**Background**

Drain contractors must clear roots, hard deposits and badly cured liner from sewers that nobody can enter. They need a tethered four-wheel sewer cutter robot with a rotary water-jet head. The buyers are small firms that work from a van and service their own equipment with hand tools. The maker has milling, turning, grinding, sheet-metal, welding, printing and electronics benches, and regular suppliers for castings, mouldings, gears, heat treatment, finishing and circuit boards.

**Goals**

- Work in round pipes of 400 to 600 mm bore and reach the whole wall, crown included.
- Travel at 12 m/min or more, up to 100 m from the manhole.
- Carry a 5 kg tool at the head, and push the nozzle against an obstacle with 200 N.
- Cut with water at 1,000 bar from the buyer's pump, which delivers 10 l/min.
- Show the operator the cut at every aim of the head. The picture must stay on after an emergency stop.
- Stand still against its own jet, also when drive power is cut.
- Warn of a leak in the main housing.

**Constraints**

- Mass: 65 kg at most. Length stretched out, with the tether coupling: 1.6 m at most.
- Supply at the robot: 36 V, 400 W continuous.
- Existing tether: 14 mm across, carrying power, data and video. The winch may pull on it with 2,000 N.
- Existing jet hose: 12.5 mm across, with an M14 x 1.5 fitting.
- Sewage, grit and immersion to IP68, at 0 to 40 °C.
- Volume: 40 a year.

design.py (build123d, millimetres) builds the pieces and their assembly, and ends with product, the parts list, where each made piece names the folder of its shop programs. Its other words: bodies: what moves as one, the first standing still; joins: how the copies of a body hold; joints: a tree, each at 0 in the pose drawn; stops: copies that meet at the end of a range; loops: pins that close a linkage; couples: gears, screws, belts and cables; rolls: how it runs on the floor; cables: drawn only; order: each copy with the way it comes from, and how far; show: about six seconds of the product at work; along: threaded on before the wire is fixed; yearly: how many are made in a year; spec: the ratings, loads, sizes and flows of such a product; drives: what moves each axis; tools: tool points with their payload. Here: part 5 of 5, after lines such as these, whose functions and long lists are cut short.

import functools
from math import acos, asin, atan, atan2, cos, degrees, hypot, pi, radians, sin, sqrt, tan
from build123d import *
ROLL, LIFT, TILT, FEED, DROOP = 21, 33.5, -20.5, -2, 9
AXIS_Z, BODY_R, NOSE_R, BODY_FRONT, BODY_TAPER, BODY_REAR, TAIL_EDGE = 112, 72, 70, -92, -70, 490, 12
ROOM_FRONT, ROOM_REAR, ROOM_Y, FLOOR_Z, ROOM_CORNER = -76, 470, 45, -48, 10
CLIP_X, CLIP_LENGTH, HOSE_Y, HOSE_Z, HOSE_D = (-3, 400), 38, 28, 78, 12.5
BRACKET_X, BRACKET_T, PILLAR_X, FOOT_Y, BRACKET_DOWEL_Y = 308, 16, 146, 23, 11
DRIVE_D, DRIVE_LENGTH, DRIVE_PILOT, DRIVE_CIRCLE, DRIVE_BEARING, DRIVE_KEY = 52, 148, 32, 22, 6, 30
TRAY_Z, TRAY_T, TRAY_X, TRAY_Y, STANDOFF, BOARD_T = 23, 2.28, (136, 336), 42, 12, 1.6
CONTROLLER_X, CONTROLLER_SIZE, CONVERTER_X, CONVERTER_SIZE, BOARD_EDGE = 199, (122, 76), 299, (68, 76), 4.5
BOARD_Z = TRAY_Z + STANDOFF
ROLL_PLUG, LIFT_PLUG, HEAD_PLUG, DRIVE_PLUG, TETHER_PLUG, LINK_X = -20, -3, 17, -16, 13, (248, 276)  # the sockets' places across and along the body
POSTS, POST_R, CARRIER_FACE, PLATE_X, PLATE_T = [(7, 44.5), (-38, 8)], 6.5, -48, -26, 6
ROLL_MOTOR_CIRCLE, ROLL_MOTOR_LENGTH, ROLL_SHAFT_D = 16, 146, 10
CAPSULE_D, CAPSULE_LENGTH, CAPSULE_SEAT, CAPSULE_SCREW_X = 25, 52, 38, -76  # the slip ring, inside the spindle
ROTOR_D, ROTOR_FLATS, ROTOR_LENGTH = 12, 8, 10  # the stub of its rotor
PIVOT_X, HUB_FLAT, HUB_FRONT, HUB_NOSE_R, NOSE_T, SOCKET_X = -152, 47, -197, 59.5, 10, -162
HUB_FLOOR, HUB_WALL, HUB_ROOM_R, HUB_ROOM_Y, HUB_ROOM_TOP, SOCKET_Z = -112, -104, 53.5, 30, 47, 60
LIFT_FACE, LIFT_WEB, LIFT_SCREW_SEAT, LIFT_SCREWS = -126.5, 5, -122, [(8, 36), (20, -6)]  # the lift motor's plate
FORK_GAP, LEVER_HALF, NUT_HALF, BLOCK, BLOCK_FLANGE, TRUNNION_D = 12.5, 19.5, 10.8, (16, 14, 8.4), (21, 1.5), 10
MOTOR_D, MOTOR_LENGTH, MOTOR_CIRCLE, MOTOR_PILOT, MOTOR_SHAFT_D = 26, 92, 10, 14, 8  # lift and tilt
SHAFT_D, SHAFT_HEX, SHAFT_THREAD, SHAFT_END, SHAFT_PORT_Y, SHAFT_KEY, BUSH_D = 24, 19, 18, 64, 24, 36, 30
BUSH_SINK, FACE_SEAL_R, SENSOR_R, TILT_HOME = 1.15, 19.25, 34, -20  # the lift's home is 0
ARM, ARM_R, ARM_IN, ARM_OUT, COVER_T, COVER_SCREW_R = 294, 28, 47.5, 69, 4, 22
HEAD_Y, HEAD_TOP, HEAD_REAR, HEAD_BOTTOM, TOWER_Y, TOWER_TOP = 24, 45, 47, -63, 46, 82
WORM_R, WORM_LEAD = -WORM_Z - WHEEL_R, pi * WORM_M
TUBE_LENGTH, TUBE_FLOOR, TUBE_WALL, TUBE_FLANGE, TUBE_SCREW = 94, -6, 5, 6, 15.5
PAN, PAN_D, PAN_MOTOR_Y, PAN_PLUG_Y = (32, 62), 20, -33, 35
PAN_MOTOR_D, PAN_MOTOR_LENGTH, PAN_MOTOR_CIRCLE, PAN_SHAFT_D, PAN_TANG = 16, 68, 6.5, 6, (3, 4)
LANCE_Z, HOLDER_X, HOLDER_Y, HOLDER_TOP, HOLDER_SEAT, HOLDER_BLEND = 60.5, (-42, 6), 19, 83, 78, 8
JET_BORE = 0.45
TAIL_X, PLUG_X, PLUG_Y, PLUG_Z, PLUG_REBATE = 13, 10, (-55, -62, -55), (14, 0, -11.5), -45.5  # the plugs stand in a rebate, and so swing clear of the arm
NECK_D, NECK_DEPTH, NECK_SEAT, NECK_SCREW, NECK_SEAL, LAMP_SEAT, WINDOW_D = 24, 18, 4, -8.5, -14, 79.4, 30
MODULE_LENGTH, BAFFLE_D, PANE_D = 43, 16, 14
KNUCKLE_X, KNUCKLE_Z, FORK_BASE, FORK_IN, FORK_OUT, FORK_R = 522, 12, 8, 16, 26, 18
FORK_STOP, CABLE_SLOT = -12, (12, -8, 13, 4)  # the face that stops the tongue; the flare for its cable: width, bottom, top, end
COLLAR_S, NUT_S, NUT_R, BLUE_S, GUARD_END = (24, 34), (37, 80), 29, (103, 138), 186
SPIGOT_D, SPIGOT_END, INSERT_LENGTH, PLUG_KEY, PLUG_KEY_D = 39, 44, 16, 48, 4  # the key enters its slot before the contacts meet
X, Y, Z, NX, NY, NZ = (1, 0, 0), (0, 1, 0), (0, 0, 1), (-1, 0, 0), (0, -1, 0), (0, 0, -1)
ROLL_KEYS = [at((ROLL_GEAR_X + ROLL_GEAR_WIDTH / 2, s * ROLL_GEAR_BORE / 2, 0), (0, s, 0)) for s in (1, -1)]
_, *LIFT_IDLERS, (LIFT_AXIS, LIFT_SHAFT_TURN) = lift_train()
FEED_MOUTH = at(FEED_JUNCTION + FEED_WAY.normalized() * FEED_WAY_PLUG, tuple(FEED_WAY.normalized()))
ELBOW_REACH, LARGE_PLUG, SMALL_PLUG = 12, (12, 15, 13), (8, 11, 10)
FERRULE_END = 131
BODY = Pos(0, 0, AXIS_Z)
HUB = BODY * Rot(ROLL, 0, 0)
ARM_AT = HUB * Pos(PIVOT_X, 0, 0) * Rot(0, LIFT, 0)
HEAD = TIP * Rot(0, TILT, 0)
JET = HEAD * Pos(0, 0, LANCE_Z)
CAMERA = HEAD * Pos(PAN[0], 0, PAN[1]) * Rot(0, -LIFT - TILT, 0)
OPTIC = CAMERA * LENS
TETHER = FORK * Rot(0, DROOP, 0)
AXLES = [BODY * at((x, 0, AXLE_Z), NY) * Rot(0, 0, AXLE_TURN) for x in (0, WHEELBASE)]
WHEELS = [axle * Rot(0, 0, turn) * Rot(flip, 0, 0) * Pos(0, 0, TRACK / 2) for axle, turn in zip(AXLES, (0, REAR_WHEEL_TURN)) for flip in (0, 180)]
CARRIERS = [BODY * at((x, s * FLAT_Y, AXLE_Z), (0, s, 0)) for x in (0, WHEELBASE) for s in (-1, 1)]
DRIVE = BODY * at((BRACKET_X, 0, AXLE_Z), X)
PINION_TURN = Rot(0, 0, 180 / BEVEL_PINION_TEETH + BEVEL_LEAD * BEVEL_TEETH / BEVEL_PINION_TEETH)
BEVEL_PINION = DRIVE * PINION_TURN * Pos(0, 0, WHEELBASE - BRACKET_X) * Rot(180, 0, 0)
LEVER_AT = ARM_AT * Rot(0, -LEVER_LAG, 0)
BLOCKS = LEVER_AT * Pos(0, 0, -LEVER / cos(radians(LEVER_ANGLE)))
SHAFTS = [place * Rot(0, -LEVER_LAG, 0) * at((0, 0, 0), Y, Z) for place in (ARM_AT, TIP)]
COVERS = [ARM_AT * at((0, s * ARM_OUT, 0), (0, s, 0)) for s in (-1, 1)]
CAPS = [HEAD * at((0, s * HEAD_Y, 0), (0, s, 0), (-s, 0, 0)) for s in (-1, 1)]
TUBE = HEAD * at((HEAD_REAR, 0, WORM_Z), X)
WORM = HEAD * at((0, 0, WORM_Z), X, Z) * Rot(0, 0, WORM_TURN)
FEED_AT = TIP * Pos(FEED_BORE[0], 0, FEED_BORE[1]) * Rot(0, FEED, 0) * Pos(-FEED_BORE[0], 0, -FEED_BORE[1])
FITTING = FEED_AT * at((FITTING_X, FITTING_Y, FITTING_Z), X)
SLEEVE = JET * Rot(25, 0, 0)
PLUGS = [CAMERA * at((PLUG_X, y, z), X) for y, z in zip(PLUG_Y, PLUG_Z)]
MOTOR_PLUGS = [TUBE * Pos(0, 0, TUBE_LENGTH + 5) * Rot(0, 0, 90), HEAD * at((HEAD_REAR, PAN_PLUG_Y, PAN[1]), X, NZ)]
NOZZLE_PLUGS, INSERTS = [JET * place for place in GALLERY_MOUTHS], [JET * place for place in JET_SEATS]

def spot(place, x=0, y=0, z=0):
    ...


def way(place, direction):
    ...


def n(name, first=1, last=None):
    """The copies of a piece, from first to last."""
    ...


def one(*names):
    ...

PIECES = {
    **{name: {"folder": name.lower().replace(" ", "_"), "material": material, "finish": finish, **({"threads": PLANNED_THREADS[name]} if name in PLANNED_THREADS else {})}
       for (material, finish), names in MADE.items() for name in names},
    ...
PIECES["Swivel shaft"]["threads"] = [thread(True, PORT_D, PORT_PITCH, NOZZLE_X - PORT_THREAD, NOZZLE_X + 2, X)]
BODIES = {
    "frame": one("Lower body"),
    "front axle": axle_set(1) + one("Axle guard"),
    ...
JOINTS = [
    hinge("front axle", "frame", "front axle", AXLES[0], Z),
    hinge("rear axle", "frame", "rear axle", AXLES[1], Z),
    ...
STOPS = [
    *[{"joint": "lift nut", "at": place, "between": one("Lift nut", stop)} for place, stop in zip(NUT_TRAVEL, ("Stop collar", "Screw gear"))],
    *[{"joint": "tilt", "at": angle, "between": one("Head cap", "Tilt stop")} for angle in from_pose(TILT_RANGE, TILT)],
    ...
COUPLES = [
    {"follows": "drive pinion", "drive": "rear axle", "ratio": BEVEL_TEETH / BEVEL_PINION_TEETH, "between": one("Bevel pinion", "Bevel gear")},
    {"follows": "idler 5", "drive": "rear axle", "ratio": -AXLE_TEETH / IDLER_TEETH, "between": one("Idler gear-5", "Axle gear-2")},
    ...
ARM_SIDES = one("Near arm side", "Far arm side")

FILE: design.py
JOINS = [
    *[[pin, "Lower body-1", "press"] for pin in n("Idler pin", 1, 5) + n("Bracket dowel", 1, 2)],
    *[[f"Idler bush-{k}", f"Idler gear-{k}", "press"] for k in range(1, 6)],
    *[[f"Idler clip-{k}", f"Idler pin-{k}", "snap"] for k in range(1, 6)],
    *[[f"{seal}-{k}", f"{seat}-{k}", "press"] for seal, seat in (("Pressure seal", "Axle carrier"), ("Lip seal", "Axle carrier"), ("V-ring", "Wheel hub")) for k in range(1, 5)],
    *[[pin, "Roll hub-1", "press"] for pin in n("Lift idler pin", 1, 2)], one("Lift motor bush", "Roll hub") + ["press"], *[[f"Lift idler bush-{k}", f"Lift idler-{k}", "press"] for k in (1, 2)],
    *[[standoff, "Tray-1", "press"] for standoff in n("Standoff", 1, 8)],
    *[[f"Pivot bush-{k}", seat, "press"] for k, seat in enumerate(one("Roll hub", "Roll hub", "Head cap-1", "Head cap-2"), 1)],
    one("Roll circlip", "Roll hub") + ["snap"], one("Feed circlip", "Feed pin") + ["snap"], one("Pinion bearing", "Roll carrier") + ["press"], one("Pan bush", "Camera carrier") + ["press"],
    *[[copy, "Head housing-1", "press"] for copy in one("Camera trunnion", "Pan stop")], *[[bush, "Feed block-1", "press"] for bush in n("Feed bush", 1, 2) + n("Feed stop", 1, 2)], one("Plug key", "Plug shell") + ["press"],
    *[[f"Tilt stop-{k}", side, "press"] for k, side in enumerate(ARM_SIDES, 1)], *[[f"Wear washer-{k + 1}", ARM_SIDES[k // 2], "glue"] for k in range(4)],
    *[one(*pair) + ["glue"] for pair in (("Roll pinion", "Roll motor shaft"), ("Roll gear", "Roll hub"), ("Motor gear", "Lift motor shaft"), ("Screw gear", "Lead screw"), ("Nut guide-1", "Roll hub"),
                                         ("Nut guide-2", "Roll hub"), ("Lens baffle", "Window"), ("Lens pane", "Lens baffle"))],
    one("Home magnet-1", "Roll hub") + ["glue"], one("Home magnet-2", "Head cap-1") + ["glue"], one("Window", "Camera bezel") + ["glue"], one("Camera module", "Camera housing") + ["glue"],
    one("Tether socket", "Tether knuckle") + ["glue"], one("Tether plug", "Plug shell") + ["glue"], one("Tether anchor", "Plug shell") + ["glue"],
    one("Socket potting", "Tether knuckle") + ["glue"], one("Bend guard", "Tether collar") + ["glue"],
    *[[grommet, "Pivot shaft-1", "press"] for grommet in n("Port grommet", 1, 2)],
]


def put(copies, place=None, direction=None, travel=0, **more):
    """A step of the order: the copies come along direction, as place sees it."""
    copies = copies if isinstance(copies, list) else [copies] if copies[0] == "@" else one(copies)
    return {"put": copies, **({"from": way(place, direction), "travel": travel} if place else {}), **more}


def group(name, *steps):
    return {"group": name, "steps": list(steps)}


def bearing(name, k=1):
    return [f"{name} bearing outer-{k}", f"{name} bearing inner-{k}"]


def carrier_steps(k):
    place = CARRIERS[k - 1]
    return [group(f"carrier {k}", put(f"Axle carrier-{k}"), put(bearing("Axle", k), place, NZ, 25), put(f"Pressure seal-{k}", place, Z, 20), put(f"Lip seal-{k}", place, Z, 12), put(f"Carrier seal-{k}", place, NZ, 10)),
            put(f"@carrier {k}", place, Z, 60), put(n("Carrier screw", 4 * k - 3, 4 * k), place, Z, 45),
            group(f"sleeve {k}", put(f"Seal sleeve-{k}"), put(f"Sleeve seal-{k}", place, Z, 8)), put(f"@sleeve {k}", place, Z, 34)]


def wheel_steps(k):
    place = WHEELS[k - 1]
    return [group(f"wheel hub {k}", put(f"Wheel hub-{k}"), put(f"V-ring-{k}", place, NZ, 12)), put(f"@wheel hub {k}", place, Z, 20),
            put(f"Hub washer-{k}", place, Z, 12), put(f"Hub screw with thread lock-{k}", place, Z, 28),
            group(f"wheel {k}", put(f"Inner rim-{k}"), put(f"Tyre-{k}", place, Z, 50), put(f"Outer rim-{k}", place, Z, 25), put(n("Rim screw", 3 * k - 2, 3 * k), place, Z, 28)),
            put(f"@wheel {k}", place, Z, 40), put(n("Wheel screw", 3 * k - 2, 3 * k), place, Z, 36)]


def cap_steps(k):
    place = CAPS[k - 1]
    return [group(f"cap {k}", put(f"Head cap-{k}"), put(f"Pivot bush-{k + 2}", place, Z, 20), put(f"Cap seal-{k}", place, NZ, 8), *([put("Home magnet-2", place, Z, 25)] if k == 1 else [])),
            put(f"@cap {k}", place, Z, 50), put(n("Cap screw", 4 * k - 3, 4 * k), place, Z, 55), put(f"Pivot seal-{k + 2}", place, Z, 22)]


def side_steps(k):
    inward, outward = (Y, NY) if k == 1 else (NY, Y)
    return [group(f"side {k}", put(ARM_SIDES[k - 1]), put(n("Wear washer", 2 * k - 1, 2 * k), HUB, inward, 10), put(f"Tilt stop-{k}", HUB, inward, 16)), put(f"@side {k}", HUB, outward, 25)]

def cover_steps(k):
    place = COVERS[k - 1]
    return [put(f"Cover seal-{k}", place, Z, 10), put(f"Arm cover-{k}", place, Z, 12), put(n("Cover screw", 14 * k - 13, 14 * k), place, Z, 16),
            put(f"Arm guard-{k}", ARM_AT, Z, 40), put(n("Guard screw", 2 * k - 1, 2 * k), ARM_AT, Z, 60)]


BESIDE_PIN = [[0, -17, 0], [0, 0, 100]]
ORDER = [
    put("Lower body"), put(n("Pin seal", 1, 5), BODY, Y, 18), put(n("Idler pin", 1, 5), BODY, Y, 45), put(n("Bracket dowel", 1, 2), BODY, Z, 100), put("Tether gland", path=[[-12, 0, 0], [0, 0, 50]]),
    put("Fill valve", BODY, NY, 28), put("Vent screw", BODY, NY, 25),
    group("roll carrier", put("Roll carrier"), put("Pinion bearing", BODY, X, 36)), put("@roll carrier", BODY, Z, 90),
    group("roll ring", put("Roll ring"), put(bearing("Roll", 2), BODY, X, 10), put("Roll seal-2", BODY, NX, 20), put("Roll seal-1", BODY, NX, 12),
          put("Roll slipper-2", BODY, NX, 20), put("Roll slipper-1", BODY, NX, 12), put("Ring seal", BODY, X, 35), put(n("Screw seal", 1, 5), BODY, X, 40)),
    put("@roll ring", BODY, NX, 40), put(n("Ring screw", 1, 5), BODY, NX, 62),
    group("hub", put("Roll hub"), put(one("Slip ring", "Slip ring rotor"), HUB, X, 80), put("Small set screw-2", HUB, Z, 15), put(n("Lift idler pin", 1, 2), HUB, NX, 95), put("Lift motor bush", HUB, NX, 95), put(bearing("Thrust", 1), HUB, NX, 98),
          *[step for k in (1, 2) for step in (group(f"lift idler {k}", put(f"Lift idler-{k}"), put(f"Lift idler bush-{k}", HUB, X, 12)), put(f"@lift idler {k}", HUB, NX, 90))],
          group("lift drive", put("Lift motor plate"), put(one("Lift motor", "Lift motor shaft"), HUB, NX, 27), put(n("Lift motor screw", 1, 4), HUB, X, 15), put("Motor gear", HUB, X, 24)),
          put("@lift drive", HUB, NX, 97), put(n("Lift plate screw", 1, 2), HUB, NX, 95),
          group("lift screw", put("Lead screw"), put("Lift nut", HUB, NX, 50), put("Stop collar", HUB, NX, 20), put("Screw key", HUB, Z, 10), put("Screw gear", HUB, X, 28), put("Slide block-1", HUB, NY, 10), put("Slide block-2", HUB, Y, 10),
                put("Lift lever", LEVER_AT, Z, 50), put("Nut guide-1", HUB, NY, 12), put("Nut guide-2", HUB, Y, 12)),
          put("@lift screw", HUB, NX, 100), group("lift shaft", put("Pivot shaft-1"), put(n("Pivot key") + n("Port grommet", 1, 2), LEVER_AT, Z, 10)),
          put("@lift shaft", HUB, NY, 130), put("Set screw-5", LEVER_AT, NX, 55),
          put("Pivot bush-1", HUB, NY, 36), put("Pivot bush-2", HUB, Y, 36), put("Pivot seal-1", HUB, NY, 22), put("Pivot seal-2", HUB, Y, 22), put("Home magnet-1", HUB, Y, 22),
          group("nose", put("Nose cover"), put("Bearing shim-1", HUB, X, 12), put(bearing("Thrust", 2), HUB, X, 12), put("Nose seal", HUB, X, 10)), put("@nose", HUB, NX, 28), put(n("Nose screw", 1, 6), HUB, NX, 20), put("Hub connector", HUB, Z, 15),
          put(bearing("Roll", 1), HUB, X, 75), put("Bearing spacer", HUB, X, 68)),
    put("@hub", HUB, NX, 100), put("Roll nut", HUB, X, 40), *[put(f"Roll key-{k}", path=[way(HUB * place, (0, 0, 5)), [30, 0, 0], [0, 0, 60]]) for k, place in enumerate(ROLL_KEYS, 1)], put("Roll gear", HUB, X, 36), put("Roll circlip", HUB, X, 20),
    group("roll drive", put("Roll motor plate"), put(one("Roll motor", "Roll motor shaft"), BODY, X, 36), put(n("Roll motor screw", 1, 4), BODY, NX, 40), put("Roll pinion", BODY, NX, 38)),
    put("@roll drive", path=[[36, 0, 0], [0, 0, 60]]), put(n("Plate screw", 1, 2), path=[[170, 0, 0], [0, 0, 60]]),
    put("Axle gear-1", BODY, Z, 100),
    *[step for k in range(1, 6) for step in (group(f"idler {k}", put(f"Idler gear-{k}"), put(f"Idler bush-{k}", BODY, Y, 15)), put(f"@idler {k}", path=BESIDE_PIN), put(f"Idler clip-{k}", BODY, Z, 70))],
    put("Axle gear-2", path=BESIDE_PIN),
    group("travel drive", put("Motor bracket"), put(one("Drive motor", "Drive motor shaft"), BODY, NX, 45), put(n("Drive motor screw", 1, 4), BODY, X, 55), put("Bracket shim", BODY, X, 42),
          put(bearing("Drive"), BODY, X, 38), put("Pinion shim", BODY, X, 28), put("Drive key", DRIVE * PINION_TURN, X, 8), put("Bevel pinion", BODY, X, 30), put("Set screw-4", BEVEL_PINION, Y, 20)),
    put("@travel drive", BODY, Z, 100), put("Bevel gear", path=[[16, 0, 0], [0, 0, 100]]),
    group("front axle", put("Axle-1"), put("Axle key-1", AXLES[0], X, 10)), put("@front axle", BODY, NY, 185), put("Axle guard", BODY, NY, 130),
    group("rear axle", put("Axle-2"), put(n("Axle key", 2, 3), AXLES[1], X, 10)), put("@rear axle", BODY, NY, 185), put("Gear spacer", BODY, NY, 65),
    *[step for k in range(1, 5) for step in carrier_steps(k)],
    put("Set screw-1", AXLES[0], Y, 70), put(n("Set screw", 2, 3), AXLES[1], Y, 70),
    put(n("Tray pillar", 1, 2), BODY, Z, 100), group("tray", put("Tray"), put(n("Standoff", 1, 8), BODY, NZ, 15)), put("@tray", BODY, Z, 30), put(n("Tray screw", 1, 4), BODY, Z, 100),
    put(one("Controller board", "Converter board"), BODY, Z, 20), put(n("Board screw", 1, 8), BODY, Z, 20),
    put("Shell seal", BODY, Z, 25), put("Upper shell", BODY, Z, 30), put(n("Shell screw", 1, 24) + n("Shell end screw", 1, 4), BODY, Z, 50),
    put("Service seal", BODY, Z, 12), put("Service cover", BODY, Z, 12), put(n("Service screw", 1, 4), BODY, Z, 15), put(n("Hose clip", 1, 2), BODY, Z, 25), put(n("Clip screw", 1, 4), BODY, Z, 45),
    *side_steps(2), put("Pivot nut-3", HUB, Y, 15), put("Lift sensor", HUB, Y, 25),
    group("head", put("Head housing"), put(bearing("Thrust", 3), HEAD, X, 82), *cap_steps(2),
          group("tilt shaft", put("Pivot shaft-2"), put("Pivot key-2", SHAFTS[1], X, 10), put("Worm wheel", HEAD, NY, 85), put("Set screw-6", SHAFTS[1], Y, 28)), put("@tilt shaft", HEAD, NY, 95), *cap_steps(1),
          put("Worm", HEAD, X, 82, lead=WORM_LEAD, at=spot(WORM)), put(bearing("Thrust", 4), HEAD, X, 28), put("Bearing shim-2", HEAD, X, 18),
          group("tilt drive", put("Motor tube"), put(one("Tilt motor", "Tilt motor shaft"), TUBE, Z, 125), put(n("Tilt motor screw", 1, 4), TUBE, NZ, 30), put("Tube seal", TUBE, NZ, 20),
                put("Tube cap seal", TUBE, Z, 5), put("Tube cap", TUBE, Z, 10), put("Motor connector-1", TUBE, Z, 10)),
          put("@tilt drive", TUBE, Z, 28), put(n("Tube screw", 1, 4), TUBE, Z, 125),
          put("Camera trunnion", HEAD, NY, 20), put("Trunnion seal", HEAD, NY, 14), put("Pan stop", HEAD, NY, 18),
          put(one("Pan motor", "Pan motor shaft"), HEAD, Y, 100), put(n("Pan motor screw", 1, 2), HEAD, NY, 16),
          put("Tower plug", HEAD, Y, 10), put("Motor connector-2", HEAD, X, 10)),
    put("@head", HUB, NY, 135), put("Pivot nut-4", HUB, Y, 15),
    *side_steps(1), put(n("Pivot nut", 1, 2), HUB, NY, 15), put("Tilt sensor", HUB, NY, 40), *cover_steps(1), *cover_steps(2),
    group("camera", put("Camera carrier"), put("Pan bush", CAMERA, Y, 14), put("Gallery plug", CAMERA, NZ, 10), put(one("Camera connector", "Pan connector", "Tilt connector"), CAMERA, X, 10),
          group("optic", put("Camera housing"), put("Neck seal", OPTIC, NZ, 8), put("Camera module", OPTIC, Z, 48), put("Lamp board", OPTIC, Z, 25), put(n("Lamp screw", 1, 2), OPTIC, Z, 28),
                group("bezel", put("Camera bezel"), put("Window", OPTIC, Z, 8), put("Lens baffle", OPTIC, Z, 10), put("Lens pane", OPTIC, Z, 6), put("Bezel seal", OPTIC, NZ, 5)), put("@bezel", OPTIC, Z, 16), put(n("Bezel screw", 1, 4), OPTIC, Z, 26)),
          put("@optic", OPTIC, Z, 22), put("Small set screw", CAMERA, NY, 14), put("Camera hood", CAMERA, Z, 16), put("Hood screw", CAMERA, Z, 22), put(n("Hood bolt", 1, 2), CAMERA, NZ, 65)),
    put("@camera", HEAD, NY, 26), put("Keeper screw", CAMERA, NZ, 12),
    group("feed", put("Lance holder"), put("Port washer-2", JET, NX, 20), put("Lance", JET, NX, 18), put("Lance nut", JET, NX, 65),
          group("feed pin", put("Feed pin"), *[put(f"Feed seal-{k}", HEAD, side, 40) for k, side in ((2, NY), (1, NY), (3, Y), (4, Y))], put("Feed plug-1", HEAD, NY, 12), put("Feed plug-2", HEAD, Y, 12)),
          put("@feed pin", HEAD, Y, 50), put("Feed nut", HEAD, NY, 10),
          group("feed block", put("Feed block"), put("Feed bush-1", HEAD, NY, 8), put("Feed bush-2", HEAD, Y, 8), put(n("Feed stop", 1, 2), HEAD, NY, 12), put("Feed plug-3", FEED_AT * FEED_MOUTH, Z, 22),
                put("Port washer-1", FITTING, Z, 20), put("Hose fitting", FITTING, Z, 20)),
          put("@feed block", HEAD, Y, 52), put("Feed circlip", HEAD, Y, 6)),
    put("@feed", HEAD, Z, 40), put(n("Holder screw", 1, 4), HEAD, Z, 52),
    group("jet", put(one("Swivel", "Swivel shaft")), put("Port washer-3", JET, X, 20), put("Swivel sleeve", JET, NX, 110), put("Set screw-7", SLEEVE, NZ, 12),
          group("nozzle", put("Nozzle body"), put("Port washer-4", JET, X, 20), put("Port washer-5", JET, NX, 33), put("Nozzle cap", JET, NX, 31),
                *[put(f"Nozzle insert-{k}", place, Z, 12) for k, place in enumerate(INSERTS, 1)],
                *[put(f"Nozzle plug-{k}", place, Z, 10) for k, place in enumerate(NOZZLE_PLUGS, 1)]), put("@nozzle", JET, NX, 20)),
    put("@jet", JET, NX, 20),
    *[step for k in range(1, 5) for step in wheel_steps(k)],
    put("Tether fork", BODY, X, 10), put(n("Fork screw", 1, 4), BODY, X, 60),
    group("knuckle", put("Tether knuckle"), put("Tether socket", TETHER, X, 32), put("Socket potting", in_place="poured")),
    put("@knuckle", TETHER, X, 50), put("Knuckle pin-1", BODY, NY, 35), put("Knuckle pin-2", BODY, Y, 35),
    group("plug", put("Plug shell"), put("Plug key", TETHER, Z, 8), put("Coupling nut", TETHER, X, 78), put("Tether collar", TETHER, X, 14), put("Bend guard", TETHER, X, 20), put("Tether anchor", in_place="poured"),
          put("Tether plug", TETHER, NX, 24), put("Plug seal", TETHER, NX, 5)), put("@plug", TETHER, X, 24),
    put(n("Ballast block", 1, 2), BODY, X, 20), put(n("Ballast screw", 1, 4), BODY, X, 75),
]


def cable(d, finish, *runs):
    """A cable through runs of (body, place, points); its way at each point follows from the neighbours."""
    stations = [(body, Vector(spot(place, *p))) for body, place, points in runs for p in points]
    legs = [(b[1] - a[1]).normalized() for a, b in zip(stations, stations[1:])]
    ways = [(a + b).normalized() for a, b in zip(legs[:1] + legs, legs + legs[-1:])]
    return {"d": d, "finish": finish, "through": [[body, [round(v, 2) for v in p], [round(v, 3) for v in w]] for (body, p), w in zip(stations, ways)]}


def coil(start, end, r, turns):
    """Points of a spiral cord, four a turn."""
    axis = Plane(start, x_dir=Y, z_dir=Vector(end) - Vector(start))
    length = (Vector(end) - Vector(start)).length
    return [tuple(Vector(start) + axis.z_dir * length * k / (4 * turns) + (axis.y_dir * cos(k * pi / 2) + axis.y_dir.cross(axis.z_dir) * sin(k * pi / 2)) * r) for k in range(4 * turns + 1)]


def outlet(plug):
    """The way out of a right-angle plug."""
    return [(ELBOW_REACH + k, 0, 3 + plug[2] / 2) for k in (-2, 3)]


def sensor_lead(s, sensor_x, inside, *along):
    """From a home sensor, along the arm side and through the hollow lift shaft to the slip ring."""
    return cable(2, BLACK, ("arm", ARM_AT, [(sensor_x, s * 57.5, 0), (sensor_x, s * 59, 0), (sensor_x + 3, s * 65, 0), (sensor_x + 10, s * 67, 0), *along, (-6, s * 67.3, 0), (0.5, s * 64, 0), (1.5, s * 56, 0)]),
                 ("arm", LEVER_AT, [(0, s * 34, -1), (0, s * 27, 1.5), (0, s * SHAFT_PORT_Y, 9), (0, s * SHAFT_PORT_Y, 13)]), ("hub", HUB, inside))


BLACK, PLUG_HEIGHT = "black rubber", BOARD_Z + BOARD_T + 4
FRONT_EDGE, REAR_EDGE = CONTROLLER_X - CONTROLLER_SIZE[0] / 2, CONVERTER_X + CONVERTER_SIZE[0] / 2
ROTOR_END, LIFT_TAIL = HUB_WALL + CAPSULE_LENGTH + ROTOR_LENGTH, LIFT_FACE - MOTOR_LENGTH

# Rails
#   The surface supply raises its voltage with the current, so that 36 V arrive through 100 m of tether.
#   36 V drive, 10.3 A, 18 A peak: surface supply > stop button > tether > converter board (fuse F1) > drive motor, and link > controller board.
#   The stop button's second contact opens the pump's dump valve. Without the drive rail, the travel and roll brakes fall in.
#   The controller reads the drive rail's current at a shunt beside fuse F1, and slows the travel motor to hold it to 10.3 A.
#   36 V auxiliary, 0.75 A: surface supply > tether > converter board (fuse F2) > 12 V converter. The stop button leaves it on.
#   12 V, 1 A: converter board > link > harness > slip ring > spiral cord > camera module and lamp board, and slip ring > sensor leads > home sensors.
#   5 V, 0.3 A: controller board > processor, line driver, pressure sensor and encoders. All four bridges take 5 V logic.
# Loads
#   drive motor, 8 A peak, and its brake: its own electronics, with speed, direction and tacho lines from the controller; drive lead.
#   roll motor, 3 A peak: 5 A bridge U3, which chops at 3 A on its own shunt; brake: switch Q1; encoder: processor; roll lead.
#   lift motor, 2.7 A peak: 5 A bridge U4, which chops at 2.7 A on its own shunt, and at 90 or 80 % of that as the arm rises and the lever gains;
#   encoder: processor; lift lead.
#   tilt motor, 2.3 A peak: bridge U5; pan motor, 0.2 A: bridge U6; encoders: processor; harness, spiral cord, tilt and pan leads. The pan homes on its stop.
#   home sensors: processor; sensor leads, harness. Commands: RS-485 pair in the tether. Video: a pair straight through to the tether.
#   pressure sensor U7: processor. The housing is filled to 1 bar over the air, and the console warns when that falls.
# No lead twists with the roll: the slip ring's 24 ways carry the head's 16 cores, the lift motor's 2, its encoder's 2 and the home sensors' 2.
# Its rotor stands still in the roll motor plate's horn, whose slot takes the leads out over the front axle. The hub's leads are laid as it is
# built; the rotor's crimped contacts go into the board's plugs once the roll drive is in, and the sensors plug on under the arm covers.
# With the jet hose fitted, the controller keeps the roll within 180 degrees of upright, which reaches all round the pipe.
# It runs the tilt only while the travel motor is off, so that the locked worm takes the wheels' push, even when they stall.
CABLES = [
    cable(HOSE_D, "#f79a10 plastic", ("feed", FITTING, [(0, 0, FERRULE_END), (0, 0, FERRULE_END + 24)]), ("arm", ARM_AT, [(-78, 80, 51), (-36, 70, 66.5)]),
          ("frame", BODY, [(-75, 30, 81.5), *[(x + s * CLIP_LENGTH / 2, HOSE_Y, HOSE_Z) for x in CLIP_X for s in (-1, 1)], (512, HOSE_Y, 71), (607, HOSE_Y, 55), (717, HOSE_Y, 27)])),
    cable(6, "#3a3a38 plastic", ("hub", HUB, [(SOCKET_X, 0, SOCKET_Z + 24), (SOCKET_X, 0, SOCKET_Z + 32), (-153, 0, 107), (-133, 0, 117), (-124, 0, 131)]),
          ("arm", HUB, coil((-146, 0, 132), (-274, -35, 203), 10.5, 11)), ("camera", PLUGS[0], [(26, 4, 42), (27, 4, 21), *outlet(LARGE_PLUG)[::-1]])),
    cable(4, BLACK, ("camera", PLUGS[2], outlet(SMALL_PLUG)), ("head", HEAD, [(55, -31, 53.5), (65, -22, 45), (78, -11, 31), (92, 10, 20), (110, 34, 16), (136, 36, 12), (152, 17, 0)]), ("head", MOTOR_PLUGS[0], [(28, -4, 8), *outlet(SMALL_PLUG)[::-1]])),
    cable(3, "light grey plastic", ("camera", PLUGS[1], outlet(SMALL_PLUG)), ("head", HEAD, [(55, -32, 68), (70, -16, 62), (78, 4, 46), (72, 22, 33), (60, 33, 33)]), ("head", MOTOR_PLUGS[1], outlet(SMALL_PLUG)[::-1])),
    cable(3, BLACK, ("head", TUBE, [(0, 0, TUBE_LENGTH + 2), (0, 0, TUBE_FLOOR + MOTOR_LENGTH)])),
    cable(2, BLACK, ("head", HEAD, [(HEAD_REAR - 3, PAN_PLUG_Y + 1.5, PAN[1]), (PAN[0], PAN_MOTOR_Y + PAN_MOTOR_LENGTH + 1, PAN[1])])),
    cable(2, BLACK, ("camera", CAMERA, [(PLUG_X - 6, PLUG_Y[0] + 1, PLUG_Z[0]), (-4, PLUG_Y[0] + 1, PLUG_Z[0] + 1)]), ("camera", OPTIC, [(0, 0, -30), (0, 0, 0), (0, 0, LAMP_SEAT - MODULE_LENGTH)])),
    cable(1.5, "red plastic", ("camera", CAMERA, [(PLUG_X - 6, PLUG_Y[0] - 2, PLUG_Z[0]), (-4, PLUG_Y[0] - 1, PLUG_Z[0] + 1)]),
          ("camera", OPTIC, [(-2.5, 0, -30), (-2, -2.5, 0), (0, -3.5, 20), (0, -6.5, 29), (0, -10.5, 37), (0, -11.5, 45), (0, -11.5, LAMP_SEAT)])),
    sensor_lead(1, -SENSOR_R, [(-142, 23, 17), (-134, 17, 14.5), (-126, 11, 10.5), (-118, 8.5, 9), (HUB_WALL, 7, 8.5)]),
    sensor_lead(-1, SENSOR_R - ARM, [(-141, -23, 17), (-133, -16, 15.5), (-131, -4, 13), (-127, 4.5, 10), (-119, 5.5, 9.5), (HUB_WALL, 4.5, 9.5)], (-ARM / 2, -62, 0), (-30, -66, 0)),
    cable(4, BLACK, ("hub", HUB, [(SOCKET_X, 0, SOCKET_Z - 6), (-161.5, 0.8, 47), (-158, 3, 37), (-150, 4, 27.5), (-139, 5, 18), (-129, 5.5, 7), (-116, 5.5, 4), (HUB_WALL, 5, 4.5)])),
    cable(3, BLACK, ("hub", HUB, [(LIFT_TAIL + 5.5, LIFT_AXIS[0] + MOTOR_D / 2, LIFT_AXIS[1]), (-212, 3, 32.8), (-208.5, 7, 32.8), (-203, 9, 32.8), (-195, 9.5, 32.5), (-155, 10.5, 26), (-135, 10.5, 14), (-126, 10.5, 5), (-116, 10, 2), (HUB_WALL, 9, 2)])),
    cable(4, BLACK, ("frame", BODY, [(ROTOR_END, 1.8, 0.5), (-34, 1.8, 1.5), (-22, 1.8, 6), (0, 4, 13), (60, 15, 16), (100, HEAD_PLUG, 33), (FRONT_EDGE - 12, HEAD_PLUG, PLUG_HEIGHT), (FRONT_EDGE + 1, HEAD_PLUG, PLUG_HEIGHT)])),
    cable(3, BLACK, ("frame", BODY, [(ROTOR_END, -2.2, 0.5), (-34, -2.2, 1.5), (-22, -2.2, 6), (0, -1, 12), (60, 7, 13), (100, 5, 33), (FRONT_EDGE - 14, 1, PLUG_HEIGHT), (FRONT_EDGE + 1, LIFT_PLUG, PLUG_HEIGHT)])),
    cable(4, BLACK, ("frame", BODY, [(PLATE_X + PLATE_T + ROLL_MOTOR_LENGTH, ROLL_PLUG, PLUG_HEIGHT), (FRONT_EDGE + 1, ROLL_PLUG, PLUG_HEIGHT)])),
    cable(5, BLACK, ("frame", BODY, [(BRACKET_X - DRIVE_LENGTH, 0, -30), (BRACKET_X - DRIVE_LENGTH - 12, 0, -30), (128, -8, -24), (118, -24, -12), (132, -37, 0), (160, -37, 8), (300, -37, 12), (REAR_EDGE + 4, -36, 14),
                                     (REAR_EDGE + 21, -29, 26), (REAR_EDGE + 12, DRIVE_PLUG - 1, PLUG_HEIGHT - 2), (REAR_EDGE - 1, DRIVE_PLUG, PLUG_HEIGHT)])),
    cable(4, BLACK, ("frame", BODY, [(LINK_X[0], 0, PLUG_HEIGHT), (LINK_X[0], 0, PLUG_HEIGHT + 6), (sum(LINK_X) / 2, 0, PLUG_HEIGHT + 20), (LINK_X[1], 0, PLUG_HEIGHT + 6), (LINK_X[1], 0, PLUG_HEIGHT)])),
    cable(8, BLACK, ("tether", TETHER, [(SPIGOT_END - INSERT_LENGTH, 0, 0), (12, 0, 0), (5, 0, 0)]),
          ("frame", BODY, [(KNUCKLE_X + FORK_STOP, 0, KNUCKLE_Z), (BODY_REAR, 0, KNUCKLE_Z), (ROOM_REAR - 25, 0, KNUCKLE_Z), (400, 5, 24), (365, TETHER_PLUG, 38), (REAR_EDGE + 12, TETHER_PLUG, PLUG_HEIGHT), (REAR_EDGE - 1, TETHER_PLUG, PLUG_HEIGHT)])),
    cable(14, "grey plastic", ("tether", TETHER, [(SPIGOT_END + INSERT_LENGTH, 0, 0), (GUARD_END, 0, 0), (GUARD_END + 12, 0, -0.5)])),
]

product = {
    "name": "Tethered sewer cutter robot",
    "yearly": 40,
    "pieces": PIECES,
    "bodies": BODIES,
    "joins": JOINS,
    "joints": JOINTS,
    "stops": STOPS,
    "loops": [{"between": [block, "lift nut"], "at": spot(BLOCKS, y=s * (FORK_GAP + BLOCK[2] / 2)), "axis": way(HUB, Y)} for block, s in (("near block", -1), ("far block", 1))],
    "couples": COUPLES,
    "rolls": {"along": NX, "wheels": [[axle, f"Tyre-{k}"] for k, axle in enumerate(("front axle", "front axle", "rear axle", "rear axle"), 1)], "driven_by": "rear axle"},
    # After the gear motors: bevel pair 2:1; spur pair 2.6:1; spur train 27:24 and self-locking Tr14 x 2 on a 34 mm lever; self-locking worm 30:1; direct.
    # All gears and the screw are packed with grease.
    "drives": [
        {"joint": "rear axle", "by": one("Drive motor", "Drive motor shaft"), "rated": 30, "peak": 60, "speed": 144, "brake": True},
        {"joint": "arm roll", "by": one("Roll motor", "Roll motor shaft"), "rated": 50, "peak": 75, "speed": 24, "brake": True},
        {"joint": "lift", "by": one("Lift motor", "Lift motor shaft"), "rated": 100, "peak": 140, "speed": 8},
        {"joint": "tilt", "by": one("Tilt motor", "Tilt motor shaft"), "rated": 36, "peak": 54, "speed": 15},
        {"joint": "pan", "by": one("Pan motor", "Pan motor shaft"), "rated": 0.8, "peak": 1.2, "speed": 40},
    ],
    "tools": [{"on": "Lance holder-1", "at": spot(JET, HOLDER_X[0]), "payload_kg": 5}],
    "cables": CABLES,
    "order": ORDER,
    "show": [
        {"move": {"rear axle": 170, "lift": -30}, "seconds": 1.6},
        {"light": True, "seconds": 0.2},
        {"move": {"arm roll": -ROLL, "lift": 0, "tilt": 12, "feed": -12, "pan": 25, "nozzle": 720}, "seconds": 1.4},
        {"move": {"arm roll": -75, "nozzle": 2160, "rear axle": 200}, "seconds": 1.4, "steady": True},
        {"move": {"arm roll": 30, "tilt": -40, "feed": 40, "pan": 70, "nozzle": 3600}, "seconds": 1.6, "steady": True},
        {"move": {"arm roll": 0, "tilt": 0, "feed": 0, "pan": 0, "nozzle": 3960}, "seconds": 1},
    ],
    "spec": {"grams": 63000, "volts": 36, "watts": 400, "ip": 68, "use": "outdoor, wet", "celsius": [0, 40],
             "flows": [{"of": "water", "bar": 1000, "in": spot(FITTING, z=FERRULE_END - 3), "out": spot(INSERTS[0], z=-3), "bore": JET_BORE}],
             # The wheels may push the nozzle against an obstacle; the winch pulls on the tether.
             "loads": [{"on": "Nozzle cap-1", "newtons": 200, "way": way(JET, X)}, {"on": "Coupling nut-1", "newtons": 2000, "way": way(TETHER, X)}]},
}
